# Small lunar rover for ground tests and shows

## Who needs it
University space-robotics groups and young space companies want a working rover to drive on gravel test beds and at exhibitions. It needs a camera mast, solar charging and an instrument arm. It works on Earth only.

## Driving
- All four corners of its track fit on an 800 x 800 mm stand; the arm may reach beyond.
- At most 30 kg, for two people to lift.
- 120 mm free under the body on level ground.
- Every wheel keeps touching with diagonally opposite wheels on 100 mm blocks.
- Climbs a 20 degree slope; reaches 60 mm/s on the level.

## Seeing and touching
- Stereo cameras at least 500 mm above ground when looking level, with a view all round while the rover stands still.
- The arm carries cameras and a touch probe, plus 0.5 kg at the probe's tip.
- It touches the ground at least 300 mm ahead of the front wheels, and can square up to rocks that lean sideways.
- It stops on contact, with less than 10 N on the sample.
- No cable hangs from arm or mast.

## Power and safety
- Three hours of driving on a charge.
- At least 20 W from full sun.
- Charges overnight, within 12 hours, from the buyer's 24 V supply with a 5.5 x 2.1 mm plug.
- One stop button takes power off all drives. The arm must not drop, and the rover must not roll down the slope.

## Surroundings
Dry gravel and dust, indoors or out.

## Business
- Four rovers a year.
- Build cost aim: 40,000 euros each.
- We have a general machine shop with sheet-metal, welding, moulding and printing departments, and regular suppliers of castings, forgings, extrusions, springs, rubber, electronics and drives.

# The design

**Four wheels that all touch**

I start with the ground. At the 30 kg limit each wheel carries 74 N, or 147 N when two carry everything. On diagonal 100 mm blocks a rigid chassis does exactly that. Springs with 50 mm of travel would have to be as soft as 74/50 = 1.5 N/mm. With four of them 261 mm from the middle, the 0.5 kg payload, 762 mm ahead of the middle, would lower its own tip by about 8 mm, which spoils touching. Six wheels on bogies add two drives and their cost.

So I take four wheels on two rockers, with the body held at their mean angle. The wheelbase is 522 mm; a 100 mm block tilts a rocker by asin(100/522) = 11 degrees, and the stops stand at 20. A bevel differential would put its shaft right over the electronics in mid-body. A cross link at the rear wall does the same with two levers and two tie rods, and leaves the middle free.

The rockers are milled from 30 mm 6061 plate. A 25 mm deep channel in the inner face takes the wheel cables. Each turns on a hollow 20 mm axle in two 6804 bearings, 41 mm apart between centres. Its 12 mm bore holds two 5 mm wheel cables of ten cores each. With 147 N at the wheel plane, 72 mm outside the outer bearing, and 88 N sideways at the ground in a skid, 178 mm lower, the axle sees 26.2 N m / 684 mm³ = 38 MPa.

**Drives inside the wheels**

I steer by skidding, which saves four steering drives. A wheel can't ask for more than its grip: 0.6 x 74 N x 0.1 m = 4.4 N m at an even load, or 8.8 when two wheels carry everything. The drive gives 5 N m rated and 10 peak. The low speed allows 100:1 in one strain wave stage, 23.5 mm long, on a flat motor 22 mm long. On the slope each wheel bears 2.5 N m, and friction in the gear alone may let the rover roll when the power goes. So a power-off brake like the arm's, 11 mm long, sits behind the motor. Together, at 23.5 + 22 + 11 = 56.5 mm, they fit in the 63 mm between leg and gear face; an in-line planetary motor for 5 N m is usually longer.

The wheel is 200 mm across, with 21 grousers on a 2 mm barrel. Milling it means starting from a 5.6 kg disc, sixteen times a year. I have it investment cast in A356, from wax moulded round a soluble core; after that the hub is milled, the grousers are drilled and the edges tumbled. Two 3 mm dowels at 12.5 mm radius carry the torque, 10/0.025 = 400 N each at peak.

**A box that is also the frame**

Axles, arm and deck all need threads and stiff seats. Bent sheet would need a frame inside it. Plates 15 mm thick at the sides and 12 at the ends take screws in their edges, but two solid side walls would weigh 8.5 kg. So they are pocketed down to a 2 mm skin between 3 mm ribs. Floor, deck and tray are laser-cut 5052.

The deck, 520 x 448 mm, has room for eight bought solar modules: 6 x 3.5 + 2 x 2.5 = 26 W. That is why the arm sits on the front wall and not on the deck, where it would take space and cast shade.

**An arm that mostly lifts itself**

Roll, yaw and pitch at the shoulder, then elbow, wrist pitch and tool turn make six axes. The roll lets the tool lean with a rock. The links are 276 and 232 mm, and the probe's tip swings 149 mm from the wrist axis, so it reaches 657 mm from the shoulder. There the payload asks 0.5 x 9.81 x 0.657 = 3.2 N m. With the arm's own weight I estimate 10.7 N m at the pitch, 13.0 at the base roll and 4.4 at the elbow, still to be tested.

Most of that is the arm itself, so slim joints pay. I find no ready actuator with brake and hollow shaft for a 54 mm barrel, so I design one cartridge, 50 mm across, for the first four axes. A frameless motor of 0.23 N m, less 0.015 for seals, gives 15 N m through 100:1 at 70%. The flat size 14 gear bears 7.7 N m on average: enough for the elbow, too little for the others. Those get the long-cup gear, 12.5 mm longer and good for 14. The yaw needs it too, as it carries weight when the arm is rolled on its side. A crossed roller bearing takes the tilting load. The power-off brake holds 0.25 x 100 = 25 N m.

Two output dowels at 12 mm radius carry the 24 N m peak, 1,000 N each, or 111 MPa on the 3 mm aluminium web. Their holes are therefore H7 and placed within 0.02 mm. The link tubes, 35 x 1.5 mm, see only 10.7 N m / 1,268 mm³ = 8 MPa away from the pin holes, and about three times that, 25 MPa, at their edges.

Wrist pitch, tool turn, pan and tilt need far less. The wrist lifts 0.73 N m of payload and about 0.4 of tool. One bought hollow-shaft servo of 2 N m serves all four. The cost aim decides this, and also the shared cartridge.

At four rovers a year the six joint housings are milled from the block, with ball-milled necks; castings would need patterns for five shapes. Cartridge parts are turned, with the seats that must agree cut in one chucking.

**Touching without jamming**

Far out on flat ground the probe meets the surface 35 degrees off square. Its two dry bushes are 58 mm apart. At a friction of 0.16 it slides up to 55 degrees; with bushes only 20 mm apart it would jam at 30. It gives way 3 mm against a spring of about 3 to 4 N and breaks a light barrier, which stops the arm.

**Mast, cables and power**

The mast is a 38 mm tube with the pan servo as its upper half. The head's shell, base and cheeks are printed in nylon powder, because a mould can't pay for four a year. The arm and mast cables run inside, through hollow joints. The wheel cables leave the rockers through right-angle plugs and loop, sleeved, to the legs.

Fourteen 21700 cells hold 255 Wh. The stop button opens all the relay coils of the drive rail, and the brakes of wheels and arm close. Computer and radio stay on.

**Putting it together**

The walls are dowelled and screwed first, then come pivots, rockers, differential and the arm's base. The floor comes up from below with tray and battery on it. Wheels follow, then the arm from the base outward. The deck's leads are plugged while it stands on edge; it closes the body, and the head goes on last. A cartridge comes out as a unit.

**Check against the brief**

- Stand: met, 722 x 699 mm over the wheels, on 800 x 800.
- Mass: met by estimate, about 26 of 30 kg; to be weighed.
- Free height: met, 142 mm under the lowest screw heads against 120.
- Diagonal blocks: met, 11 of 20 degrees.
- Slope: 101 N needed against the weight, 200 N rated. Rolling resistance and grip on gravel are to be tested.
- Speed: met, 42 degrees/s on a 100 mm radius is 73 mm/s against 60.
- Cameras: met, 563 mm high against 500; pan of ±170 degrees with 132 degree lenses sees all round.
- Payload: not shown. By estimate the base roll has the least in hand, 13.0 of 14 N m, and the missing wrist brakes will take some of that. The arm's parts have to be weighed; above 14 it must get lighter, or the base roll needs a bigger gear.
- Ground reach: met, 400 mm ahead of the wheels against 300, with the probe 55 degrees down.
- Leaning rocks: the axes allow it, but the tool box meets the forearm in some poses. The usable range is to be worked out; if it is too small, the wrist needs a longer neck.
- Contact: not shown. At 35 degrees off square, friction in the bushes turns the spring's 4 N into 4 / (cos 35 - 0.71 x sin 35) = 9.7 N of the 10 allowed, and more at flatter angles. The probe needs a softer spring; then force and stopping are to be tested. At full shoulder speed the tip uses up its 3 mm in 17 ms, so the controller must make the last 30 mm at 10 mm/s, where the 3 mm last 0.3 s.
- Cables on arm and mast: met, all run inside.
- Dust: pivots, wheel drives and arm gears have seals; the body's seams and the arm bracket's cover have none. They need gaskets, which aren't in the model yet; then to be tested.
- Driving time: three hours allow 255 x 0.8 / 3 = 68 W. Computer, radio and cameras take 18.5 W, which leaves about 49 W for the drives. The wheel brakes, held open, take 4 x 3 = 12 W of that and leave about 37 W for the motors; to be tested.
- Sun: 26 W by the modules' rating, but mast and head shade some cells. If that shuts out a string of two large modules, 26 - 7 = 19 W is left of the 20 asked. The strings need a tracker each, or stronger modules; the yield with warm cells is to be tested.
- Overnight charge: 255 Wh / 30 W = 8.5 of 12 hours, plus the final taper; to be tested. The socket takes the 5.5 x 2.1 mm plug.
- Stop: missed at the wrist. The wheels and the four large arm joints have brakes; a wheel must hold 2.5 N m on the slope, and its brake holds 0.25 x 100 = 25. The servos rely on friction in their gears. Before release the wrist's two need power-off brakes, in longer housings, or the tool can drop. Still to be worked out are a wrist housing that takes the longer servo beside its neck, and the weight: each 100 g at the wrist, up to 508 + 76 = 584 mm from the roll axis, asks 0.57 N m more of the base roll, which has 1.0 in hand. The model still lacks these brakes and the longer housings.
- Cost: not costed; the parts have to be priced against the 40,000 euros. Shared cartridges, one servo type, cast wheels and printed nylon serve it.

Two points stay open. The body has no hatch, so head, sign and deck come off for a fuse or the battery; the buyer has to be asked whether that will do, or the body needs one. The cable loops at the legs are exposed and can snag; they need guards, which the model lacks.

design.py (build123d, millimetres) builds the pieces and their assembly, and ends with product, the parts list, where each made piece names the folder of its shop programs. Its other words: bodies: what moves as one, the first standing still; joins: how the copies of a body hold; joints: a tree, each at 0 in the pose drawn; stops: copies that meet at the end of a range; loops: pins that close a linkage; couples: gears, screws, belts and cables; rolls: how it runs on the floor; springs: their two ends; cables: drawn only; order: each copy with the way it comes from, and how far; show: about six seconds of the product at work; along: threaded on before the wire is fixed; yearly: how many are made in a year; spec: the ratings, loads, sizes and flows of such a product; drives: what moves each axis; tools: tool points with their payload; unit: two parts of one bought reducer or screw; tolerances: datums, sizes and fits that matter, by piece. Part 1 of 6:

FILE: design.py
"""Four-wheel lunar rover: rocker suspension, solar deck, stereo mast and a six-axis instrument arm. Front is -y, left is +x."""

import functools
import math
from typing import NamedTuple

from build123d import *


# ---- Fasteners and fits
PITCH = {2: 0.4, 2.5: 0.45, 3: 0.5, 4: 0.7, 5: 0.8, 6: 1.0}
CLEARANCE = {2: 2.4, 2.5: 2.9, 3: 3.4, 4: 4.5, 5: 5.5, 2.2: 2.6, 2.9: 3.3}
PILOT = {2.2: 1.7, 2.9: 2.3}  # for tapping screws in nylon
CAP_HEAD = {2: 3.8, 2.5: 4.5, 3: 5.5, 4: 7, 5: 8.5}  # ISO 4762
BUTTON_HEAD = {3: (5.7, 1.65), 4: (7.6, 2.2)}  # ISO 7380
SUNK_HEAD = 2.24  # ISO 10642, times d
KEY_AF = {2: 1.5, 2.5: 2, 3: 2.5, 4: 3, 5: 4}
STANDOFF_D, STANDOFF_L = 4.2, 10  # self-clinching, M3
SLIP, BOND = 0.04, 0.1  # play of a pilot, and of a bonded seat
RING_GRIP, PIN_GRIP, PIN_PLAY = 0.01, 0.02, 0.02  # off the seat of a bought bearing or pin, and on the hole that a dowel slips into
PIN_POSITION = 0.02  # the zone of the dowel holes at a cartridge's output
LEAD_IN, REAMING = 0.5, 0.2
EDGE_BREAK = 0.3  # at 45 degrees on the open edges of walls, chin, centre plate, deck, floor and rockers; smaller pieces are tumbled
GROMMET_D, GROMMET_FLANGE, GROMMET_WALL, LINER_L = 8, (0.7, 1), 0.7, 5
B6701, B688, B6802, B6804, CROSSED_ROLLER = (12, 18, 4), (8, 16, 5), (15, 24, 5), (20, 32, 7), (30, 41, 5)

# ---- Body
BODY_L, BODY_W = 520, 448
DECK_Z, BROW_Z, BELLY_Z = 367, 235, 146
SHEET, THIN_SHEET = 2, 1.5
SIDE_T, END_T, CHIN_T, SKIN = 15, 12, 8, 2
WALL_TOP = DECK_Z - SHEET
WALL_X, WALL_Y = BODY_W / 2 - SIDE_T, BODY_L / 2 - END_T
CHIN_ANGLE, CHIN_LAND = 45, 0.5
CHIN_SLOPE = (BROW_Z - BELLY_Z) / math.sin(math.radians(CHIN_ANGLE))
CHIN_Y = -BODY_L / 2 + (BROW_Z - BELLY_Z) / math.tan(math.radians(CHIN_ANGLE))
RIB, CORNER_R, RIM, END_RIM = 3, 2.7, 7, 12  # pocket corners keep the cutter's radius
GRID_TOP, GRID_ROW, GRID_ROWS, GRID_STEP, GRID_FIRST = 360, 52, 4, 31.5, 14.5
PAD_HALF = 31
STAR_X, STAR_W, INNER_STAR_X, INNER_STAR_W = 167.5, 87, 60, 100
REAR_STAR_H, HIDDEN_STAR_H = 99, 100
CHIN_STEP, CHIN_CELLS = 35, 13
PLATE_W = 242
EDGE_X, EDGE_Y = 217, 254
DECK_SCREW_Y, DECK_SCREW_X = (-205, -67, 67, 205), (-183, -43, 43, 183)
FLOOR_SCREW_Y, FLOOR_SCREW_X = (-140, -67, 67, 205), (-117, 117)
LIP_SCREWS, LIP_SCREW_STEP, LIP_SCREW_IN = 5, 88, 4.5  # along the floor's front edge, into the chin
FRONT_SCREW_Z, REAR_SCREW_Z, CHIN_SCREW_V = (243, 300, 357), (156, 223, 290, 357), (14, 56, 98)
FRONT_DOWEL_Z, REAR_DOWEL_Z, CHIN_DOWEL_V = (262, 338), (175, 338), 35
PLATE_SCREW_X, PLATE_SCREW_Z = (-88, 0, 88), (240, 360)
SIGN_L, SIGN_H, SIGN_FRONT, SIGN_SKIRT, SIGN_R = 315, 68, 199, 19, 2
SIGN_SCREW_X, SIGN_SCREW_Z = 117, 354

# ---- Solar deck and antennas
MODULE, FRONT_MODULE, MODULE_T, CELL_T, CELL_BORDER = (132, 162), (165, 94), 1.6, 0.4, 2
MODULE_X, MODULE_Y, FRONT_MODULE_X, FRONT_MODULE_Y = (-133, 0, 133), (-66, 97), (-49.5, 116.5), -196
RIBBON_W, RIBBON_T, RIBBON_OFFSET, RIBBON_SHORT = 2, 0.2, 31, 6
SOLAR_STRINGS = [*(((x, -10), (x, 130)) for x in MODULE_X), ((90, -170), (0, -170))]  # the holes under the two modules of each string
ANTENNA_X, ANTENNA_Y, ANTENNA_H = 185, 208, 182
ANTENNA_TUBE, ANTENNA_FLANGE, ANTENNA_HUB, ANTENNA_COLLAR = (18, 1.5), (33, 3), (22, 14), (23, 25)
ANTENNA_RIBS, ANTENNA_RIB_T, ANTENNA_RIB_TOE, ANTENNA_RIB_TOP, ANTENNA_RIB_R = 4, 2.5, 15.5, 11, 2
ANTENNA_SCREW_R, ANTENNA_LEAD_D, COLLAR_ROOF, COLLAR_WELL = 13.7, 12, 12, (10, 9)
WHIP_D, WHIP_L = 5, 200  # length
SMA, SMA_SPAN, SMA_AF, WHIP_BASE_D = (6.35, 0.706), (-22, -4), 8, 9  # SMA is 1/4"-36

# ---- Rockers: u runs along the beam from the pivot, v is up, w is outward from the wall's inner face
PIVOT_Z, SWING = 178, 20
ROCKER_HALF, ROCKER_DEPTH, ROCKER_RISE, ROCKER_T, ROCKER_W = 284, 52, 68, 30, 53
ROCKER_TOP_KNEE, ROCKER_LOW_KNEE, ROCKER_KNEE_R, ROCKER_END_R = 134, 144, 10, 3
TRUSS_POSTS, TRUSS_END, TRUSS_DEPTH, TRUSS_R = (23, 70, 115, 157), 231, 2.5, 2.2
CHANNEL, CHANNEL_WALL, CHANNEL_DEPTH, CHANNEL_R, CHANNEL_NECK = (32, 229), 3, 25, 6.5, 14
COVER_SPAN, COVER_SCREW_AT = (23, 237.5), [(27.5, -17), (27.5, 17), (233, 50), (233, 86)]
ELBOW_U, ELBOW_THREAD, ELBOW_L, ELBOW_OFFSET, ELBOW_REACH, ELBOW_D = 212, 12, 8, 13, 18, 16
ELBOW_NUT, NUT_WELL_D, LEG_WEB = (18, 6), 26, 2  # the well takes the nut's socket spanner
LEG_W, LEG_T, LEG_LET_IN, LEG_DISC_D = 46, 8, 2, 84
HUB_U, HUB_DROP = ROCKER_HALF - LEG_W / 2, 78
LEG_SCREW_AT = [(-13, 14), (13, 14), (0, -14)]
BOSS_D, BOSS_SPAN, BOSS_FLANGE, BOSS_SCREW_AT = 44, (-12.5, 44.5), (63, 6), (22, 17)
PIVOT_BEARING_W, PIVOT_SEAL, PIVOT_LIP_D = (-9, 32), (23, 30, 4), 25
PIVOT_CLIP = (28.9, 33.7, 1.2)  # a spiral ring without lugs, in the groove of DIN 472 for a bore of 32
AXLE_END, AXLE_BORE, AXLE_FLANGE_T, AXLE_PILOT, AXLE_SCREW_R = -28, 12, 8, 2, 16.5
STOP_R, STOP_PIN, STOP_SLOT, STOP_ANGLES = 18.5, (4, 16), (4.2, 4.5), (90, 270)
AXLE_CLIP = (19, 23, 1.2)  # DIN 471 for a shaft of 20
KEY, KEY_L, KEY_W, KEY_SUNK = 4, 14, -17, 2.2  # DIN 6885, two sizes down for the hollow axle

# ---- Differential
LEVER_L, LEVER_T, LEVER_HUB_R, LEVER_END_R, LEVER_BOSS, LEVER_STEP = 60, 10, 16, 7, (24, 6), (27, 4)
LEVER_NOTCH = 8  # opens the thin boss over the keyway
LEVER_W = PIVOT_BEARING_W[0] - LEVER_BOSS[1] - LEVER_T
BALL_D, BALL_W, ROD_END_D, ROD_END_W, ROD_END_L = 11.1, 8, 18, 6, 33  # ISO 12240-4, size 5
LINK_Y, LINK_T, LINK_HUB_R, LINK_END_R, LINK_LIP_D = 205, 12, 14, 7, 14
LINK_HALF = WALL_X + LEVER_W - BALL_W / 2
LINK_Z = PIVOT_Z + LEVER_L - BALL_W / 2 - LINK_T
LINK_LIFT = LINK_T + BALL_W / 2 - B688[2]  # brings the middle of the two bearings into the plane of the rods
LINK_HUB_H, BRACKET_POST_D = LINK_LIFT + 2 * B688[2] + 2, 13
ROD_D, ROD_SETBACK, ROD_NUT = 9, 22, (8, 2.5)
BRACKET_W, BRACKET_H, BRACKET_BOSS, BRACKET_SCREW_Z = 24, 26, (10.5, 1), (-7, -21)
SHOULDER_THREAD, MAGNET, SENSOR = (6, 11), (6, 3), (16, 8, 10)

# ---- Wheels: w is outward from the leg's outer face
WHEEL_D, WHEEL_W, WHEEL_MID = 200, 66, 52.5
BARREL_EDGE_R, BARREL_CROWN_R, BARREL_WALL = 88.5, 91.5, 2
GROUSERS, GROUSER_T, GROUSER_SHOULDER, GROUSER_HOLE_D, GROUSER_HOLE_STEP = 21, 2.4, (23, 98), 3, 4.2
GROUSER_HOLE_DROP, GROUSER_HOLE_LEAN = (2.9, 6), 8  # the holes lean, for the drill to pass the next grouser
SLOT_W, SLOT_ASIDE, SLOTS = 5, 4.7, ((-23, 8), (-8.3, 9.5), (8.3, 9.5), (23, 8))  # middle and length
SPOKES, SPOKE_T, SPOKE_DEPTH, FORK_R, FORK_DEPTH = 7, 3.6, 12, 69, 7
WHEEL_HUB_D, WHEEL_HUB_T, WHEEL_FACE, WHEEL_CORE, WHEEL_SCREW_R = 36, 14.5, 79, (15, 10), 12.5
DRUM_D, DRUM_L, DRUM_BORE, DRUM_SUNK, DRUM_SCREW_R, NOSE_D, NOSE_L = 78, 49, 62, 1, 35, 61, 66
# The drive is a flat strain wave unit of size 14 with its output bearing (as CSD-14-2UH) on a flat motor of size 45, 22 long, with a power-off brake of 11 behind it
WHEEL_GEAR, WHEEL_OUTPUT, WHEEL_MOTOR, GEARMOTOR_FACE, GEARMOTOR_SCREW_R = (55, 23.5), (31, 1.5), (43, 33), 63, 24.5
MOTOR_SOCKET, MOTOR_SOCKET_AT = (10, 7, 12), (24, 18)  # on the motor's side: its size, and its radius and height

# ---- Drive cartridge of A1 to A4: z = 0 is the output face
# Its reducer is a component set of size 14: with the long cup (as CSG-14) at base roll, yaw and pitch, flat (as CSD-14) at the elbow
CASE_D, FLEX_D, FLEX_WALL, FLEX_BOSS, FLEX_ROOM_D, FLEX_SCREW_R, STACK_SCREW_R = 50, 35.4, 0.4, (23, 11, 2), 38, 8.5, 22
FLEX_FACE, SPLINE_T, LONG_SPLINE_T, STRETCH = -11.5, 4.5, 6, 12.5  # the long cup sets all that follows back by STRETCH
GEAR_PLAY, SPLINE_SPIGOT, SPLINE_RECESS, CASE_SPIGOT, GEAR_DOWEL_HOLE = 0.01, 2, 1.5, (36.2, 1.2), 3.1  # spigots centre the gear, the dowels only clock it
OUTPUT_D, OUTPUT_SCREW_R, OUTPUT_DOWEL_ANGLES, OUTPUT_BEARING_FACE = 34, 12, (120, 240), -3.5
JOURNAL_L, RING_GAP = 4.2, 0.15  # journal and seat are shorter than the narrowest bearing, so nut and ring bear on it alone
CLAMP_D, CLAMP_T, CLAMP_LAND, CLAMP_THREAD, CLAMP_RELIEF, CLAMP_PIN = 37, 2.5, (34.5, 0.2), (29, 0.5), (28.2, 1), (2, 16.5)
BEARING_RING_T, RING_SCREW_R, GEAR_CORD, GEAR_GLAND = 2, 22.4, 1.2, (36.1, 1.5)
CASE_FRONT, CASE_WALL, CASE_REAR, CASE_BOSS_D, FRONT_BEARING_REAR, INPUT_SEAL = -22.5, -25.5, -50, 21, -29.8, (12, 16, 3)
STATOR_D, STATOR_BORE, STATOR_L, ROTOR_D, ROTOR_L = 38, 22.6, 22, 22, 12  # as ILM 38x12: the stator's length is over its windings
SHAFT_D, SHAFT_BORE, SHAFT_FRONT, SHAFT_COLLAR, GENERATOR_FLAT, BRAKE_FLATS = 13, 9.5, -16.8, (13.9, 0.7), 5.6, (12.2, 6)
TUBE_CORD, TUBE_GLAND, TUBE_GLAND_Z = 1, (10.6, 1.3), -31
GENERATOR_FACE, GENERATOR_CLIP = -19, (11.5, 15, 1)  # DIN 471 for a shaft of 12
BRAKE_D, BRAKE_L, BRAKE_BORE, BRAKE_NOSE, BRAKE_REAR = 36, 11, 21.2, (34, 4), -59  # the rear bearing's boss stands in its bore
REAR_BEARING_REAR, WAVE_WASHER, STACK_SEAT, SHIELD_PILOT = -57.4, (14.5, 17.8, 0.6), -52, 2
SHIELD_REAR, RING_ROOM, SHIELD_RING, BOARD_SEAT, WEB_BORE = -61, (17.5, 1), (37.8, 35), -64.3, 38.8
MOUNT_SCREW_R, MOUNT_ANGLES, GEAR_DOWEL_ANGLES, LEAD_SLOT = 21.4, (-42, -18, 18, 42), (30, 210), (18.5, 7)
WIRE_TUBE, WIRE_TUBE_SPAN, TUBE_BUSH_D, TUBE_LEAD_L, TUBE_LEAD_ANGLE = (9, 0.5), (-63.5, -2), 11, 1, 15
ENCODER_RING, CARRIER_SPAN, CARRIER_FLANGE, ENCODER_R = (16, 11, 3), (-64, -60.3), (13, 0.4), 10
BOARD_T, JOINT_BOARD_D, JOINT_BOARD_BORE, JOINT_BOARD_SCREW_R, JOINT_BOARD_ANGLES = 1.6, 38.4, 11.5, 16.2, (66, 246)
JOINT_SOCKETS, JOINT_SOCKET_R = {"power out": -8, "signal out": 39, "signal in": 117, "power in": 166, "Hall": 217, "motor": 286}, 10  # their mouths face the middle

# ---- Hollow-shaft servo actuator of size 8, at A5, A6, pan and tilt: z = 0 is the output face
SERVO_D, SERVO_L, SERVO_OUTPUT_D, SERVO_PROUD, SERVO_BORE, SERVO_TAIL = 40, 48, 20, 2, 6, (36, 1.5)
SERVO_SCREW_R, SERVO_MOUNT_R, SERVO_WAY_D = 7, 16, 25  # the way behind it leaves its sockets free

# ---- Arm
ARM_X, ARM_Z, SEAM = 80, 301, 0.4
BASE_D, BASE_L, BASE_FLOOR, BASE_ROOM_D, BASE_SLEEVE_D, BASE_SCREW_R = 87, 33, 10, 79, 56, 34
DISC_D, DISC_T, DISC_PILOT, FLANGE_T, FLANGE_SCREW_R, FLANGE_ANGLES = 82, 8, (40, 1.5), 7.5, 37, (30, 150, 210, 330)
BLOCK_W, BLOCK_H, BLOCK_L, BLOCK_EDGE_R = 53, 54, 39, 4
BLOCK_DROP = 15
YAW_PROUD, WELL_Y, WELL_D, BLOCK_COVER_SCREW_AT = 16.5, 32.5, 12, (17, 27)
ADAPTER_D, ADAPTER_T, ADAPTER_BORE, ADAPTER_WAY, ADAPTER_DOWEL_R, FLANGE_DOWEL_R = 44, 7, 16, 8, 18, 30
NECK_SCREW_ANGLES, NECK_DRAW = (50, 120, 235), 0.04  # the countersinks stand so much above the threads, and draw the housing down
SHOULDER_RISE, UPPER_L, FORE_L, TOOL_DROP = 49, 276, 232, 44.5
UPPER_ANGLE, FORE_ANGLE, TOOL_PITCH, TOOL_TURN = 52, -67, 9, 9
ARM_TUBE, SOCKET_FLOOR, TUBE_PIN, TUBE_PIN_Y = (35, 1.5), 28, (3, 5), 47
WEB, RECESS, DRIVE_SEAT, SERVO_SEAT, CABLE_BORE, CABLE_HOLE_D, CABLE_HOLE_AT = 3, 1, 30, 31, 12, 9, 13
CAP_RIM, CAP_T, CAP_STEP, CAP_CORD = 1.25, 2.5, (1.75, 1.2), 1.5
BRIDGE_W, BRIDGE_T, EAR_R, NECK_SLOT = 8, 2.5, 5.5, (43, 9, 4.5)
TOOL_ADAPTER_D, TOOL_ADAPTER_T, NECK_WAY_D, WRIST_SCREW_ANGLES, WRIST_SCREW_TURN = 24, 8, 10, (0, 180, 270), 210


class Tee(NamedTuple):
    """A joint housing: a barrel along X, with the seam at -X and the cap at +X, and a neck along +Y that blends into it."""

    barrel_d: float
    length: float
    neck_d: float
    reach: float
    blend_r: float


ARM_TEE, FOREARM_TEE = Tee(54, 45, 42, 55, 18), Tee(44, 46, 42, 55, 18)
SHOULDER_TEE, WRIST_TEE = Tee(54, 58, BLOCK_W, SHOULDER_RISE - SEAM, 18), Tee(44, 46, 34, TOOL_DROP - SEAM, 14)
TEE_WALL = 3.5

# ---- Tool: z = 0 is its top, the lenses look along -y
TOOL_X, TOOL_Y, TOOL_H, TOOL_EDGE_R = (-37, 45), (-25, 53), 40, 6
TOOL_SEAM, TOOL_SEAM_AT = (0.6, 0.4), 5.5  # width and depth; the front plate is one piece with the box
TOOL_WALL, TOOL_FRONT, TOOL_CORNER_R, TOOL_LID_SCREW_IN = 2.5, 4.5, 9, 3.6
POD_DEPTH, POD_WALL, POD_PLAY, POD_EDGE_R, POD_TAIL, POD_EAR, POD_SCREW_X = 16.5, 1.5, 0.5, 5, (24.5, 5), (8, 2.5), 25.5  # over the servo's end
BIG_LENS_AT, SMALL_LENS_AT, PROBE_AT = (-16, -21), (32.5, -12.5), (37, -29.5)
TOOL_CAMERA, BIG_LENS, SMALL_LENS = [(46, 6), (40, 25)], [(37, 16)], [(25, 6), (23.5, 32)]
CS_MOUNT, CAMERA_STUD, GUIDE_THREAD = (25.4, 0.794), (16, 0.5), (8, 0.75)  # CS mount is 1"-32
CAMERA_HUB, HUB_SCREW_X = (48, 24, 9), 20
PROBE_D, PROBE_L, PROBE_TRAVEL, TIP, TIP_FOOT, GUIDE_FLANGE = 5, 104, 3, (8, 18), (10, 6), (10, 7)
GUIDE_L, GUIDE_FLOOR, GUIDE_BORE, GUIDE_RELIEF, PROBE_STEM, PROBE_TAIL = 55, 4.5, 5.4, (7, 1.5), 4, 3
PROBE_BUSH, TAIL_BUSH = (PROBE_D, 7, 5), (PROBE_TAIL, 4.5, 3)  # 58 apart: the probe slides until it is pushed 55 degrees off its axis
SPRING_FREE, SPRING_COILS, TIP_STUD, TIP_RELIEF = 20, 12, (4, 9.5), (3.1, 1.5)
SPRING_D, SPRING_WIRE, SPRING_L, PROBE_CLIP = 5.2, 0.5, 14, (2.3, 6, 0.6)  # DIN 6799

# ---- Mast: the head's z = 0 is the tilt axis
MAST_X, MAST_Y, MAST_TUBE, MAST_COLLAR_Z, MAST_COLLAR = -177, -205, (38, 2), 106, (40, 15)
MAST_FLANGE, MAST_HUB, MAST_FLOOR, MAST_SCREW_R, MAST_LEAD_D = (56, 4), (46, 16), 6, 14, 16
PLUG_T, PLUG_SPIGOT, PLUG_SCREW_ANGLES, MAST_PIN, MAST_PIN_Z = 6, (34.5, 8), (70, 180, 290), (3, 6), 10.5
MAST_POST_TOP = MAST_COLLAR_Z + RECESS - SERVO_L - PLUG_T
COLLAR_SPIGOT, COLLAR_ROOM_D, COLLAR_SCREW_ANGLES, MAST_WAY = (28, 6), 20, (60, 120, 240), (11, 5.5)
MAST_TEE = Tee(44, 62, 34, 28, 6)
PAN, TILT, TILT_FACE = 2, 4, -4
MAST_ROOM_D, TILT_SHANK = 21, (17.5, 12)  # the shank is bonded with play, and so lines up with its bearing
CHEEK_X, CHEEK_R, HEAD_Z, HEAD_H, HEAD_WALL, HEAD_BASE_T = (31.5, 61), 23, 24, 56, 2.5, 3
HEAD_OUTLINE, HEAD_CORNER_R, HEAD_EDGE = [(69, -41), (76, -33), (76, 0), (54, 66)], 3, 0.8
HEAD_SCREW_AT, CHEEK_SCREW_AT, HEAD_PANEL = [(67, -35), (49, 57)], [(56, -9), (38, 17)], (58, 46, 1)
EYE_X, EYE_Z, EYE_D, EYE_CAMERA, EYE_CAMERA_Y, EYE_SCREW = 47, 47, 25, (25, 25, 8), -18, 10.5
DOME_Y, DOME_R, DOME_FLANGE_D, DOME_T, DOME_SCREW_R = 26, 29, 76, 1, 34.5
DISH_D, DISH_DEPTH, MASCOT_D, MASCOT_RISE = 52, 10, 35, 7

# ---- Electrics
TRAY, TRAY_AT, TRAY_SCREW_AT = (340, 200), (0, -45), (160, 90)
MOTION_BOARD, MOTION_AT, POWER_BOARD, POWER_AT, BOARD_SCREW_IN = (150, 80), (0, 3), (130, 80), (-80, -92), 5
COMPUTER, COMPUTER_AT, RADIO, RADIO_AT = (90, 63, 32), (45, -92), (44, 60, 14), (125, -92)
CHARGER, CHARGER_Y, CHARGER_SCREW_X = (70, 40, 12), 183, 17
CLIP, CLIP_EYE, CLIP_X, CLIP_Y = (12, 20, 8), (15, 4.5), (-165, -65, 100), 150
CELL, CELL_BAY, CELL_PITCH, SERIES, PARALLEL, STRIP_T, STRIP_OVER = (21.4, 70), 21.8, 23, 7, 2, 0.2, 5  # 21700 cells in their sleeves
CELL_POLE, CELL_PROUD, DUCT_D, TAB_TONGUE = (10, 0.2), 0.5, 7, (14, 6)
BATTERY_Y, BATTERY_WALL, BATTERY_EAR, BATTERY_INSERT, BMS = 115, 3, (12, 8), (5, 6), (80, 36, 8)
BATTERY_PAD_T, BATTERY_PAD_FREE, FUSE_HOLDER, FUSE_AT = 2, 3, (30, 14, 22), (60, 14)
WHEEL_SOCKET_Y, SOCKET_H = 15, 5
MOTION_SOCKETS = {"power": (-42, -31), "control": (0, -26), "computer": (-14, -31), "mast": (20, -31), "arm": (42, -31), "sensor": (18, 31)}
POWER_SOCKETS = {"battery": (-48, 26), "stop": (-20, -33), "wheels": (50, 26), "arm": (50, 12), "base": (50, -2), "control": (-38, -33), "computer": (56, -17), "radio": (46, -31)}
PANEL_Z, STOP_X, SWITCH_X, SOCKET_X = 308, 60, -40, -85
STOP_THREAD, SWITCH_HOLE, SWITCH_RELIEF, SOCKET_THREAD = 22, (19.2, 12.9), (2.4, 0.4), 8


# ---- Holes and screws
def frame(origin=(0, 0, 0), z=(0, 0, 1), x=None):
    return Location(Plane(origin, x_dir=x, z_dir=z))


def spot(place, point=(0, 0, 0)):
    """A point of a frame, seen from outside it."""
    return tuple(round(v, 4) for v in (place * Pos(*point)).position)


def way(place, direction=(0, 0, 1)):
    """A direction of a frame, seen from outside it."""
    return tuple(round(v, 6) + 0.0 for v in (Vector((place * Pos(*direction)).position) - place.position).normalized())


def each(frames, *inner):
    return [place * step for place in frames for step in inner]


def lifted(frames, *heights):
    return each(frames, *(Pos(0, 0, z) for z in heights))


def polar(r, angle, z=0):
    return (r * math.cos(math.radians(angle)), r * math.sin(math.radians(angle)), z)


def circle_of(count, r, z=0, start=0):
    return [polar(r, start + 360 * k / count, z) for k in range(count)]


def corners_of(x, y, z=0, about=(0, 0)):
    return [(about[0] + i * x, about[1] + j * y, z) for i in (-1, 1) for j in (-1, 1)]


UP, DOWN, FORWARD, BACK = (0, 0, 1), (0, 0, -1), (0, -1, 0), (0, 1, 0)


class Holes(NamedTuple):
    """Holes that enter at points, on a face that looks along out. A thread's d is its major diameter; sink is the mouth of a 90 degree countersink."""

    points: list
    out: tuple
    d: float
    depth: float
    pitch: float = 0
    blind: bool = False
    sink: float = 0
    reamed: bool = False

    def moved(self, place):
        return self._replace(points=[spot(place, p) for p in self.points], out=way(place, self.out))

    def mirrored(self):
        return self._replace(points=[(-x, y, z) for x, y, z in self.points], out=(-self.out[0], *self.out[1:]))

    @property
    def drilled(self):
        """How deep the full diameter of the drill goes."""
        return self.depth + (1.6 * self.pitch + 0.5 * self.reamed if self.blind else 0)


class Screws(NamedTuple):
    """Screws whose heads bear at seats and look along out; grip is the thickness that they clamp."""

    seats: list
    out: tuple
    d: float
    length: float
    grip: float

    def moved(self, place):
        return self._replace(seats=[spot(place, p) for p in self.seats], out=way(place, self.out))

    def within(self, place):
        return self.moved(place.inverse())

    def both_sides(self):
        return self._replace(seats=[*self.seats, *((-x, y, z) for x, y, z in self.seats)])

    def at_depth(self, depth):
        return [tuple(Vector(p) - Vector(self.out) * depth) for p in self.seats]

    def clear(self, sunk=False, skip=0):
        return Holes(self.at_depth(skip), self.out, CLEARANCE[self.d], self.grip - skip, sink=round(SUNK_HEAD * self.d + 0.05, 1) if sunk else 0)

    def counterbore(self, depth):
        return Holes(self.at_depth(-depth), self.out, CAP_HEAD[self.d] + 0.5, depth, blind=True)

    def tapped(self, through=0):
        pitch = PITCH[self.d]
        return Holes(self.at_depth(self.grip), self.out, self.d, through or round(self.length - self.grip + 1.6 * pitch, 1), pitch, not through)

    def pilot(self):
        return Holes(self.at_depth(self.grip), self.out, PILOT[self.d], self.length - self.grip + 1, blind=True)

    def places(self, *frames):
        return [place * frame(p, self.out) for place in frames or [Location()] for p in self.seats]


class Dowels(NamedTuple):
    """Dowels that are set into a face which looks along out, and stand so far proud of it."""

    points: list
    out: tuple
    d: float
    length: float
    proud: float

    def moved(self, place):
        return self._replace(points=[spot(place, p) for p in self.points], out=way(place, self.out))

    def within(self, place):
        return self.moved(place.inverse())

    def both_sides(self):
        return self._replace(points=[*self.points, *((-x, y, z) for x, y, z in self.points)])

    def pressed(self):
        return Holes(self.points, self.out, self.d - PIN_GRIP, self.length - self.proud, blind=True, reamed=True)

    def bonded(self):
        """In a bought unit they are set with retaining compound, so that no pressing force goes through its bearing."""
        return self.pressed()._replace(d=self.d + PIN_PLAY)

    def slip(self, through=0, skip=0):
        """The holes of a mate that begins skip above the face: through it, or blind."""
        mouths = [tuple(Vector(p) + Vector(self.out) * skip) for p in self.points]
        return Holes(mouths, tuple(-v + 0.0 for v in self.out), self.d + PIN_PLAY, through or self.proud - skip + 0.5, blind=not through, reamed=True)

    def places(self, *frames):
        return [place * frame(p, self.out) * Pos(0, 0, self.proud - self.length) for place in frames or [Location()] for p in self.points]


def seat(point, out, d, depth):
    """A bore with a flat floor and a lead-in."""
    return Holes([point], out, d, depth, blind=True, sink=d + 2 * LEAD_IN)


# ---- Where the pieces stand
LEFT_WALL = frame((WALL_X, 0, PIVOT_Z), (1, 0, 0), (0, 1, 0))
PIVOTS = [LEFT_WALL, Rot(0, 0, 180) * LEFT_WALL]
FRONT_WALL = frame((0, -WALL_Y, (BROW_Z + WALL_TOP) / 2), (0, -1, 0), (1, 0, 0))
REAR_WALL = frame((0, WALL_Y, (BELLY_Z + WALL_TOP) / 2), (0, 1, 0), (-1, 0, 0))
CHIN = Pos(0, CHIN_Y, BELLY_Z) * Rot(180 - CHIN_ANGLE, 0, 0) * Pos(0, 0, -CHIN_T)
CENTRE_PLATE = FRONT_WALL * Pos(0, 0, END_T)
DECK, FLOOR = Pos(0, 0, WALL_TOP), Pos(0, 0, BELLY_Z - SHEET)
SIGN = Pos(0, BODY_L / 2, DECK_Z)
ANTENNAS = [Pos(x, ANTENNA_Y, DECK_Z) for x in (ANTENNA_X, -ANTENNA_X)]
MODULES = [Pos(x, y, DECK_Z) for x in MODULE_X for y in MODULE_Y]
FRONT_MODULES = [Pos(x, FRONT_MODULE_Y, DECK_Z) for x in FRONT_MODULE_X]
RIBBONS = each(MODULES, *(Pos(k * RIBBON_OFFSET, 0, MODULE_T + CELL_T) for k in (-1, 1)))
FRONT_RIBBONS = lifted(FRONT_MODULES, MODULE_T + CELL_T)

ROCKERS = [pivot * Pos(0, 0, ROCKER_W) for pivot in PIVOTS]
LEG_ON_ROCKER = [Pos(u, -HUB_DROP, LEG_LET_IN - LEG_T) for u in (-HUB_U, HUB_U)]
LEGS = [rocker * leg for rocker in ROCKERS for leg in LEG_ON_ROCKER]
HUBS = [leg * Pos(0, 0, LEG_T) for leg in LEGS]
GROUSER_STEP = 360 / GROUSERS
WHEEL_PHASE = 270 % GROUSER_STEP  # a grouser stands on the floor
SPINDLES = [hub * Rot(0, 0, WHEEL_PHASE) for hub in HUBS]
COVERS = [rocker * flip for rocker in ROCKERS for flip in (Rot(0, 180, 0), Pos(0, 0, -THIN_SHEET))]
COVER_ELBOWS = [rocker * frame((k * ELBOW_U, ROCKER_RISE, -THIN_SHEET), DOWN, (k, 0, 0)) for rocker in ROCKERS for k in (-1, 1)]
LEG_ELBOWS = [leg * frame((0, 0, 0), DOWN, (0, 1, 0)) for leg in LEGS]
LEVERS = [pivot * Pos(0, 0, LEVER_W) for pivot in PIVOTS]
LINK = Pos(0, LINK_Y, LINK_Z)
LINK_PIVOT = LINK * Pos(0, 0, LINK_LIFT)
RODS = [frame((x, 0, PIVOT_Z + LEVER_L), (0, 1, 0), (1, 0, 0)) for x in (LINK_HALF, -LINK_HALF)]
ROD_ENDS = [rod * end for rod in RODS for end in (frame((0, 0, 0), (1, 0, 0), (0, -1, 0)), frame((0, 0, LINK_Y), (0, -1, 0), (1, 0, 0)))]


def heading(angle):
    """A direction in the arm's plane, so many degrees above forward."""
    return Vector(0, -math.cos(math.radians(angle)), math.sin(math.radians(angle)))


def tee_frame(centre, cap_side, neck):
    return frame(centre, Vector(cap_side, 0, 0).cross(neck), (cap_side, 0, 0))


def in_barrel(tee, depth, facing):
    """A frame on a tee's axis, so far in from the seam; its z looks toward the cap (1) or the seam (-1)."""
    return frame((depth - tee.length / 2, 0, 0), (facing, 0, 0), (0, 1, 0))


def drive_in(tee):
    return in_barrel(tee, DRIVE_SEAT + SHIELD_REAR, -1)


def across(a, b):
    """From the middle of one tee to the middle of its neighbour."""
    return Vector((a.length + b.length) / 2 + SEAM, 0, 0)


OUTPUT_DEPTH, SERVO_DEPTH = -SHIELD_REAR - DRIVE_SEAT - SEAM, SERVO_L - SERVO_SEAT - SEAM
OUTPUT_IN_TEE = in_barrel(ARM_TEE, OUTPUT_DEPTH, 1)
SERVO_IN_FOREARM, SERVO_IN_WRIST = in_barrel(FOREARM_TEE, SERVO_SEAT - SERVO_L, -1), in_barrel(WRIST_TEE, SERVO_DEPTH, 1)
TOOL_ON_WRIST = frame((0, TOOL_DROP, 0), FORWARD, (1, 0, 0))
SERVO_IN_TOOL = Pos(0, 0, SERVO_PROUD - WEB)
SERVO_IN_NECK = TOOL_ON_WRIST * SERVO_IN_TOOL * Rot(0, 0, WRIST_SCREW_TURN)
BASE = frame((ARM_X, -BODY_L / 2 - SHEET, ARM_Z), (0, -1, 0), (1, 0, 0))
FLANGE_W = BASE_L + 0.5
DRIVE_IN_BASE = Pos(0, 0, FLANGE_W - DISC_T)
BLOCK = Pos(*spot(BASE, (0, 0, FLANGE_W + FLANGE_T + BLOCK_L)))
DRIVE_IN_BLOCK = Pos(0, 0, BLOCK_H / 2 + YAW_PROUD) * Rot(0, 0, 90)
SHOULDER_AT = BLOCK.position + Vector(0, 0, BLOCK_H / 2 + SHOULDER_RISE)
UPPER_ROOT_AT = SHOULDER_AT - across(SHOULDER_TEE, ARM_TEE)
UPPER_TIP_AT = UPPER_ROOT_AT + heading(UPPER_ANGLE) * UPPER_L
FORE_ROOT_AT = UPPER_TIP_AT + across(ARM_TEE, ARM_TEE)
FORE_TIP_AT = FORE_ROOT_AT + heading(FORE_ANGLE) * FORE_L
WRIST_AT = FORE_TIP_AT + across(FOREARM_TEE, WRIST_TEE)
SHOULDER = tee_frame(SHOULDER_AT, 1, Vector(DOWN))
UPPER_ROOT, UPPER_TIP = tee_frame(UPPER_ROOT_AT, -1, heading(UPPER_ANGLE)), tee_frame(UPPER_TIP_AT, -1, -heading(UPPER_ANGLE))
FORE_ROOT, FORE_TIP = tee_frame(FORE_ROOT_AT, 1, heading(FORE_ANGLE)), tee_frame(FORE_TIP_AT, -1, -heading(FORE_ANGLE))
WRIST = tee_frame(WRIST_AT, 1, heading(-90 - TOOL_PITCH))
IN_SOCKET = frame((0, SOCKET_FLOOR, 0), (0, 1, 0), UP)
CASES = [BASE * DRIVE_IN_BASE, BLOCK * DRIVE_IN_BLOCK, SHOULDER * drive_in(SHOULDER_TEE), UPPER_TIP * drive_in(ARM_TEE)]
OUTPUTS = [CASES[0], CASES[1] * Rot(0, 0, -90), UPPER_ROOT * OUTPUT_IN_TEE, FORE_ROOT * OUTPUT_IN_TEE]
STRETCHES = [STRETCH, STRETCH, STRETCH, 0]
REARS, OUTPUT_REARS = ([place * Pos(0, 0, -stretch) for place, stretch in zip(places, STRETCHES)] for places in (CASES, OUTPUTS))  # for what lies behind the flexspline
ARM_CAPS = [place * in_barrel(tee, tee.length, 1) for place, tee in ((SHOULDER, SHOULDER_TEE), (UPPER_ROOT, ARM_TEE), (UPPER_TIP, ARM_TEE), (FORE_ROOT, ARM_TEE))]
WRIST_CAPS = [place * in_barrel(WRIST_TEE, WRIST_TEE.length, 1) for place in (FORE_TIP, WRIST)]
TUBE_PIN_SIDES = [(UPPER_ROOT, 1), (UPPER_TIP, -1), (FORE_ROOT, 1), (FORE_TIP, 1)]
TOOL = WRIST * TOOL_ON_WRIST * Rot(0, 0, TOOL_TURN)
TOOL_FACE = frame((0, TOOL_Y[0], 0), (0, -1, 0), (1, 0, 0))
TOOL_BOX = TOOL * TOOL_FACE  # the box's z = 0 is its front
TOOL_L = TOOL_Y[1] - TOOL_Y[0]
BIG_EYE, SMALL_EYE, PROBE = (TOOL_BOX * Pos(*at) for at in (BIG_LENS_AT, SMALL_LENS_AT, PROBE_AT))
POD = Pos(0, 0, -TOOL_H)

MAST = Pos(MAST_X, MAST_Y, DECK_Z)
PLUG = MAST * Pos(0, 0, MAST_POST_TOP)
COLLAR = MAST * Pos(0, 0, MAST_COLLAR_Z) * Rot(0, 0, PAN)
SERVO_ON_PLUG, SERVO_IN_COLLAR = Pos(0, 0, PLUG_T + SERVO_L), Pos(0, 0, RECESS)
TILT_AXIS = COLLAR * Pos(0, 0, MAST_COLLAR[1] + MAST_TEE.reach)
NECK = TILT_AXIS * frame((0, 0, 0), (0, 1, 0), (1, 0, 0))
HEAD = TILT_AXIS * Rot(-TILT, 0, 0)
TILT_IN_HEAD = frame((TILT_FACE, 0, 0), (1, 0, 0), (0, 1, 0))
TILT_AXLE = frame((MAST_TEE.length / 2, 0, 0), (-1, 0, 0))
HEAD_TOP = HEAD_Z + HEAD_H
DOME_ON_HEAD = Pos(0, DOME_Y, HEAD_TOP)
EYES_IN_HEAD = [frame((x, EYE_CAMERA_Y, EYE_Z), (0, -1, 0), (1, 0, 0)) for x in (EYE_X, -EYE_X)]
EYES = [HEAD * eye for eye in EYES_IN_HEAD]
SERVO_CASES = [FORE_TIP * SERVO_IN_FOREARM, TOOL * SERVO_IN_TOOL, PLUG * SERVO_ON_PLUG, HEAD * TILT_IN_HEAD]
SERVO_OUTPUTS = [WRIST * SERVO_IN_WRIST, WRIST * SERVO_IN_NECK, COLLAR * SERVO_IN_COLLAR, NECK * TILT_IN_HEAD]

SOLAR_HOLES = [hole for string in SOLAR_STRINGS for hole in string]
SOCKET_LINERS = [place * frame((CABLE_HOLE_AT, SOCKET_FLOOR, 0), BACK) for place, _ in TUBE_PIN_SIDES]
ADAPTER_DEPTH = YAW_PROUD + ADAPTER_T - SEAM

TRAY_PLACE = FLOOR * Pos(*TRAY_AT, STANDOFF_L)
ON_TRAY = FLOOR * Pos(0, 0, STANDOFF_L)
MOTION_PLACE, POWER_PLACE = (ON_TRAY * Pos(*at, STANDOFF_L) for at in (MOTION_AT, POWER_AT))
COMPUTER_PLACE, RADIO_PLACE = (ON_TRAY * Pos(*at, THIN_SHEET) for at in (COMPUTER_AT, RADIO_AT))
CHARGER_PLACE = DECK * Pos(0, CHARGER_Y, 0)
CLIPS = [DECK * frame((x, CLIP_Y, 0), DOWN, (1, 0, 0)) for x in CLIP_X]
BATTERY = Pos(0, BATTERY_Y, BELLY_Z)
BATTERY_ROOM = (SERIES * CELL_PITCH, PARALLEL * CELL_PITCH)
BATTERY_H = BATTERY_WALL + CELL[1] + 2 * STRIP_T + BATTERY_PAD_T
CELL_X = [(k - (SERIES - 1) / 2) * CELL_PITCH for k in range(SERIES)]
CELL_AT = [(x, k * CELL_PITCH / 2) for x in CELL_X for k in (-1, 1)]
CELLS = [Pos(x, y, BATTERY_WALL + STRIP_T + CELL[1] / 2) * Rot(180 * (k // PARALLEL % 2), 0, 0) for k, (x, y) in enumerate(CELL_AT)]  # the positive pole looks along z
BATTERY_LEAD_X = (CELL_X[0] + CELL_PITCH / 2, CELL_X[-1])
STRIP_Z = (BATTERY_WALL, BATTERY_WALL + STRIP_T + CELL[1])
FUSE_HOLDERS = [BATTERY * Pos(FUSE_AT[0], k * FUSE_AT[1], BATTERY_H + BATTERY_WALL) for k in (1, -1)]
STOP_BUTTON, MAIN_SWITCH, CHARGE_SOCKET = (frame((x, WALL_Y + SKIN, PANEL_Z), (0, 1, 0), (-1, 0, 0)) for x in (STOP_X, SWITCH_X, SOCKET_X))

# ---- Screws of the body, on the left side where they come in pairs
SIDE_DECK_SCREWS = Screws([(EDGE_X, y, DECK_Z) for y in DECK_SCREW_Y], UP, 3, 6, SHEET)
FRONT_DECK_SCREWS = Screws([(x, -EDGE_Y, DECK_Z) for x in DECK_SCREW_X], UP, 3, 6, SHEET)
REAR_DECK_SCREWS = Screws([(x, EDGE_Y, DECK_Z) for x in (DECK_SCREW_X[0], DECK_SCREW_X[-1])], UP, 3, 6, SHEET)
CHARGER_SCREWS = Screws([(CHARGER_SCREW_X, CHARGER_Y, DECK_Z)], UP, 3, 6, SHEET).both_sides()
SIDE_FLOOR_SCREWS = Screws([(EDGE_X, y, BELLY_Z - SHEET) for y in FLOOR_SCREW_Y], DOWN, 3, 6, SHEET)
REAR_FLOOR_SCREWS = Screws([(x, EDGE_Y, BELLY_Z - SHEET) for x in FLOOR_SCREW_X], DOWN, 3, 6, SHEET)
FRONT_FLOOR_SCREWS = Screws([((k - (LIP_SCREWS - 1) / 2) * LIP_SCREW_STEP, CHIN_Y + LIP_SCREW_IN, BELLY_Z - SHEET) for k in range(LIP_SCREWS)], DOWN, 3, 6, SHEET)
FRONT_SCREWS = Screws([(EDGE_X, -BODY_L / 2, z) for z in FRONT_SCREW_Z], (0, -1, 0), 4, 20, END_T)
REAR_SCREWS = Screws([(EDGE_X, BODY_L / 2, z) for z in REAR_SCREW_Z], (0, 1, 0), 4, 20, END_T)
CHIN_SCREWS = Screws([(EDGE_X, v, CHIN_T) for v in CHIN_SCREW_V], UP, 4, 16, CHIN_T).moved(CHIN)
FRONT_DOWELS = Dowels([(EDGE_X, -WALL_Y, z) for z in FRONT_DOWEL_Z], FORWARD, 4, 12, 5)
REAR_DOWELS = Dowels([(EDGE_X, WALL_Y, z) for z in REAR_DOWEL_Z], BACK, 4, 12, 5)
CHIN_DOWELS = Dowels([(EDGE_X, CHIN_DOWEL_V, 0)], UP, 4, 12, 5).moved(CHIN)
WALL_DOWELS = [FRONT_DOWELS, REAR_DOWELS, CHIN_DOWELS]
PLATE_SCREWS = Screws([(x, -BODY_L / 2 - SHEET, z) for x in PLATE_SCREW_X for z in PLATE_SCREW_Z], (0, -1, 0), 4, 8, SHEET)
SIGN_SCREWS = Screws([(SIGN_SCREW_X, BODY_L / 2 + THIN_SHEET, SIGN_SCREW_Z)], (0, 1, 0), 3, 6, THIN_SHEET).both_sides()
BRACKET_SCREWS = Screws([(0, BODY_L / 2, LINK_Z + z) for z in BRACKET_SCREW_Z], (0, 1, 0), 5, 20, END_T)
ANTENNA_SCREWS = Screws(circle_of(ANTENNA_RIBS, ANTENNA_SCREW_R, -SHEET), DOWN, 2.5, 5, SHEET)  # from below, between the ribs
MAST_SCREWS = Screws(circle_of(4, MAST_SCREW_R, -SHEET, 45), DOWN, 3, 8, SHEET)
TRAY_SCREWS = Screws(corners_of(*TRAY_SCREW_AT, THIN_SHEET), UP, 3, 6, THIN_SHEET)
MOTION_SCREWS, POWER_SCREWS = (Screws([(i * (w / 2 - BOARD_SCREW_IN), j * (h / 2 - BOARD_SCREW_IN), BOARD_T) for i in (-1, 0, 1) for j in (-1, 1)], UP, 3, 6, BOARD_T) for w, h in (MOTION_BOARD, POWER_BOARD))
COMPUTER_SCREWS, RADIO_SCREWS = (Screws(corners_of(w / 2 - 6, h / 2 - 6, -THIN_SHEET)[::3], DOWN, 3, 6, THIN_SHEET) for w, h, _ in (COMPUTER, RADIO))
BATTERY_SCREWS = Screws(corners_of(BATTERY_ROOM[0] / 3, BATTERY_ROOM[1] / 2 + BATTERY_WALL + BATTERY_EAR[0] / 2, -SHEET), DOWN, 4, 10, SHEET + BATTERY_EAR[1] - BATTERY_INSERT[1])
BATTERY_LID_SCREWS = Screws(corners_of(BATTERY_ROOM[0] / 2 - 1.5, BATTERY_ROOM[1] / 2 - 1.5, BATTERY_H + BATTERY_WALL), UP, 2.9, 9.5, BATTERY_WALL)

# ---- Screws of the suspension and the wheels
BOSS_SCREWS = Screws(corners_of(*BOSS_SCREW_AT, SIDE_T), UP, 4, 20, SIDE_T)
AXLE_SCREWS = Screws(circle_of(4, AXLE_SCREW_R, -4, 45), DOWN, 4, 12, 4)
COVER_SCREWS = Screws([(u, v, -THIN_SHEET) for u, v in COVER_SCREW_AT], DOWN, 3, 6, THIN_SHEET)
LEG_SCREWS = Screws([(u, HUB_DROP + ROCKER_RISE + v, 0) for u, v in LEG_SCREW_AT], DOWN, 5, 16, LEG_T)
DRUM_SCREWS = Screws(circle_of(4, DRUM_SCREW_R, -LEG_T, 45), DOWN, 4, 16, LEG_T - DRUM_SUNK)
GEARMOTOR_SCREWS = Screws(circle_of(6, GEARMOTOR_SCREW_R, NOSE_L), UP, 3, 10, NOSE_L - GEARMOTOR_FACE)
WHEEL_SCREWS = Screws(circle_of(6, WHEEL_SCREW_R, WHEEL_FACE), UP, 3, 20, WHEEL_HUB_T)
WHEEL_DOWELS = Dowels(circle_of(2, WHEEL_SCREW_R, WHEEL_FACE - WHEEL_HUB_T, 30), UP, 3, 10, 5)
LEVER_SCREWS = Screws([(0, LEVER_L, -BALL_W)], DOWN, 5, 16, BALL_W)

LINK_SCREWS = Screws([(LINK_HALF, 0, LINK_T + BALL_W)], UP, 5, 16, BALL_W).both_sides()

# ---- Screws of the arm, the tool and the mast
MOUNT_SCREWS = Screws([polar(MOUNT_SCREW_R, a + half, SHIELD_REAR - WEB) for half in (0, 180) for a in MOUNT_ANGLES], DOWN, 2, 20, CASE_REAR - SHIELD_REAR + WEB)
CASE_DOWELS = Dowels([(0, STACK_SCREW_R, CASE_REAR)], DOWN, 3, 20, MOUNT_SCREWS.grip)  # it clocks the shield, and the cartridge in its housing
RING_SCREWS = Screws(circle_of(12, RING_SCREW_R, OUTPUT_BEARING_FACE + BEARING_RING_T, 15), UP, 2, 6, BEARING_RING_T + RING_GAP)
OUTPUT_BEARING_REAR = OUTPUT_BEARING_FACE - CROSSED_ROLLER[2]
FLEX_SCREWS = Screws(circle_of(9, FLEX_SCREW_R, FLEX_FACE - FLEX_BOSS[2], 20), DOWN, 3, 8, FLEX_BOSS[2])
OUTPUT_SCREWS = Screws(circle_of(6, OUTPUT_SCREW_R, WEB, 30), UP, 3, 8, WEB)
OUTPUT_DOWELS = Dowels([polar(OUTPUT_SCREW_R, a) for a in OUTPUT_DOWEL_ANGLES], UP, 3, 8, WEB)  # unevenly set: the link goes on one way only
JOINT_BOARD_SCREWS = Screws([polar(JOINT_BOARD_SCREW_R, -a, BOARD_SEAT - BOARD_T) for a in JOINT_BOARD_ANGLES], DOWN, 2, 6, BOARD_T)
BASE_SCREWS = Screws(circle_of(6, BASE_SCREW_R, -SHEET - END_T), DOWN, 4, 20, SHEET + END_T)
BASE_DOWELS = Dowels([polar(BASE_SCREW_R, 90)], DOWN, 4, 12, 7)
FLANGE_SCREWS = Screws([polar(FLANGE_SCREW_R, a, FLANGE_W + 3.3) for a in FLANGE_ANGLES], UP, 4, 12, 3.3)
FLANGE_DOWELS = Dowels([polar(FLANGE_DOWEL_R, 90, FLANGE_W)], UP, 3, 8, 3)
BLOCK_COVER_SCREWS = Screws([(*BLOCK_COVER_SCREW_AT, -BLOCK_H / 2 - BLOCK_DROP)], DOWN, 3, 6, SHEET).both_sides()
ADAPTER_SCREWS = [Screws([polar(BLOCK_W / 2, a, ADAPTER_T / 2)], polar(1, a), 3, 10, (BLOCK_W - ADAPTER_D) / 2) for a in NECK_SCREW_ANGLES]
ADAPTER_DOWELS = Dowels(circle_of(2, ADAPTER_DOWEL_R, ADAPTER_T, 90), UP, 3, 10, 4)
SERVO_SCREWS = Screws(circle_of(4, SERVO_SCREW_R, WEB, 45), UP, 2.5, 6, WEB)
SERVO_DOWELS = Dowels([(0, SERVO_SCREW_R, 0)], UP, 2, 6, 2.5)
SERVO_MOUNT_SCREWS = Screws(circle_of(4, SERVO_MOUNT_R, -SERVO_L - WEB, 45), DOWN, 2, 6, WEB)
SERVO_FRONT_SCREWS = Screws(circle_of(4, SERVO_MOUNT_R, WEB - SERVO_PROUD, 45), UP, 2, 6, WEB)
WRIST_SEAT = TOOL_ADAPTER_T - WEB + SERVO_PROUD - SEAM
WRIST_SCREWS = [Screws([polar(WRIST_TEE.neck_d / 2, a, TOOL_ADAPTER_T - WRIST_SEAT / 2)], polar(1, a), 2, 10, (WRIST_TEE.neck_d - TOOL_ADAPTER_D) / 2) for a in WRIST_SCREW_ANGLES]
CAP_SCREW = Screws([(0, 0, 0)], UP, 3, 5, CAP_T)
TOOL_LID_SCREWS = Screws([(x, y, -TOOL_L - SHEET) for x in (TOOL_X[0] + TOOL_LID_SCREW_IN, TOOL_X[1] - TOOL_LID_SCREW_IN) for y in (-TOOL_LID_SCREW_IN, TOOL_LID_SCREW_IN - TOOL_H)], DOWN, 2, 6, SHEET)
POD_SCREWS = Screws([(POD_SCREW_X, 0, -POD_EAR[1])], DOWN, 2, 5, POD_EAR[1]).both_sides()
HUB_SCREWS = Screws([(sum(TOOL_X) / 2 + k * HUB_SCREW_X, -TOOL_H / 2, -TOOL_L - SHEET) for k in (-1, 1)], DOWN, 2, 6, SHEET)
PLUG_SCREWS = [Screws([polar(MAST_TUBE[0] / 2, a, -PLUG_SPIGOT[1] / 2)], polar(1, a), 2, 6, (MAST_TUBE[0] - PLUG_SPIGOT[0]) / 2) for a in PLUG_SCREW_ANGLES]
COLLAR_SCREWS = [Screws([polar(MAST_TEE.neck_d / 2, a, MAST_COLLAR[1] + COLLAR_SPIGOT[1] / 2)], polar(1, a), 2, 6, (MAST_TEE.neck_d - COLLAR_SPIGOT[0]) / 2) for a in COLLAR_SCREW_ANGLES]
CHEEK_SCREWS = Screws([(x, y, HEAD_Z + HEAD_BASE_T) for x, y in CHEEK_SCREW_AT], UP, 2.9, 9.5, HEAD_BASE_T)
HEAD_SCREWS = Screws([(x, y, HEAD_Z) for x, y in HEAD_SCREW_AT], DOWN, 2.9, 9.5, HEAD_BASE_T).both_sides()
DOME_SCREWS = Screws(circle_of(6, DOME_SCREW_R, DOME_T), UP, 2.2, 6.5, DOME_T)
EYE_SCREWS = Screws(corners_of(EYE_SCREW, EYE_SCREW, -HEAD_BASE_T)[::3], DOWN, 2, 6, HEAD_BASE_T)


def spline_front(stretch):
    """In the frame of the motor."""
    return CASE_FRONT + (LONG_SPLINE_T if stretch else SPLINE_T)


def stack_screws(stretch=0):
    """Through shield, case and circular spline into the gear housing."""
    return Screws(circle_of(6, STACK_SCREW_R, STACK_SEAT), DOWN, 3, 45 if stretch else 40, spline_front(stretch) - STACK_SEAT)


def gear_dowels(stretch=0):
    return Dowels([polar(STACK_SCREW_R, a, spline_front(stretch)) for a in GEAR_DOWEL_ANGLES], DOWN, 3, 14, 9.5)


def room_d(tee):
    return tee.barrel_d - 2 * TEE_WALL


def bridge_screws(tee):
    """In the frame of the cap."""
    r = room_d(tee) / 2 - 2.5
    return Screws([(0, y, -CAP_SCREW.grip) for y in (-r, r)], UP, 2, 6, BRIDGE_T)


# ---- Features, each worked into the piece that is being built
def rod(d, z0, z1, at=(0, 0), mode=Mode.ADD):
    with Locations((*at, (z0 + z1) / 2)):
        Cylinder(d / 2, abs(z1 - z0), mode=mode)


def bore(d, z0, z1, at=(0, 0)):
    rod(d, z0, z1, at, Mode.SUBTRACT)


def slab(w, h, z0, z1, at=(0, 0), mode=Mode.ADD):
    with Locations((*at, (z0 + z1) / 2)):
        Box(w, h, abs(z1 - z0), mode=mode)


def lead_in(*rims, size=LEAD_IN):
    """Chamfers the round edges (d, z) about the Z axis."""
    found = [e for e in edges().filter_by(GeomType.CIRCLE) for d, z in rims if abs(2 * e.radius - d) < 1e-3 and (e.arc_center - Vector(0, 0, z)).length < 1e-3]
    chamfer(found, size)


def drill(*sets):
    """Threads are plain at their major diameter; under a blind one, as under a reamed hole, lies the rest of its core hole."""
    below = (Align.CENTER, Align.CENTER, Align.MAX)
    for holes in sets:
        with Locations(*(frame(p, holes.out) * Pos(0, 0, 0.5) for p in holes.points)):
            Cylinder(holes.d / 2, holes.depth + (0.5 if holes.blind else 1), align=below, mode=Mode.SUBTRACT)
            if holes.drilled > holes.depth:
                Cylinder((holes.d - (holes.pitch or REAMING)) / 2, holes.drilled + 0.5, align=below, mode=Mode.SUBTRACT)
            if holes.sink:
                Cone(holes.d / 2 - 0.1, holes.sink / 2 + 0.5, (holes.sink - holes.d) / 2 + 0.6, align=below, mode=Mode.SUBTRACT)


def inset(outline, by, limits=None):
    """What is left of a convex outline at least so far inside the sides of limits (or its own)."""
    limits = limits or outline
    sides = list(zip(limits, limits[1:] + limits[:1]))
    hand = math.copysign(1, sum(a[0] * b[1] - a[1] * b[0] for a, b in sides))
    for (a, b), margin in zip(sides, by if isinstance(by, list) else [by] * len(sides)):
        room = [hand * ((b[0] - a[0]) * (y - a[1]) - (b[1] - a[1]) * (x - a[0])) / math.dist(a, b) - margin for x, y in outline]
        kept = []
        for p, q, s, t in zip(outline, outline[1:] + outline[:1], room, room[1:] + room[:1]):
            if s > -1e-6:
                kept.append(p)
            if s * t < 0 and min(abs(s), abs(t)) > 1e-6:
                kept.append(tuple(u + (v - u) * s / (s - t) for u, v in zip(p, q)))
        outline = kept
    return outline


def pockets(cells, radius, top, depth):
    """Sinks convex cells, with round corners; a cell that is too small for a cutter is left solid."""
    cores = [inset(cell, radius) for cell in cells if len(cell) > 2]
    shapes = [Face(Wire.make_polygon(core).offset_2d(radius)) for core in cores if len(core) > 2 and Face(Wire.make_polygon(core)).area > 12]
    extrude([Pos(0, 0, top) * shape for shape in shapes], depth, dir=DOWN, mode=Mode.SUBTRACT)


def flipped(cells):
    return [[(-u, v) for u, v in reversed(cell)] for cell in cells]


def star(u, v, w, h):
    """Six cells between ribs that meet in the middle of a field."""
    rim = [(u + i * (w + RIB) / 2, v + j * (h + RIB) / 2) for i, j in ((1, 0), (1, 1), (-1, 1), (-1, 0), (-1, -1), (1, -1))]
    return [inset([(u, v), a, b], RIB / 2) for a, b in zip(rim, rim[1:] + rim[:1])]


def plate(w, h, t, radius=0, at=(0, 0)):
    with BuildSketch() as outline:
        with Locations(at):
            RectangleRounded(w, h, radius) if radius else Rectangle(w, h)
    extrude(outline.sketch, t)


# ---- Body
BOSS_HOLE = seat((0, 0, 0), DOWN, BOSS_D, SIDE_T)._replace(blind=False)
SIDE_WALL_EDGE_HOLES = [s.within(LEFT_WALL).tapped() for s in (SIDE_DECK_SCREWS, SIDE_FLOOR_SCREWS, FRONT_SCREWS, REAR_SCREWS, CHIN_SCREWS)]
SIDE_WALL_DOWEL_HOLES = [pins.within(LEFT_WALL).pressed() for pins in WALL_DOWELS]
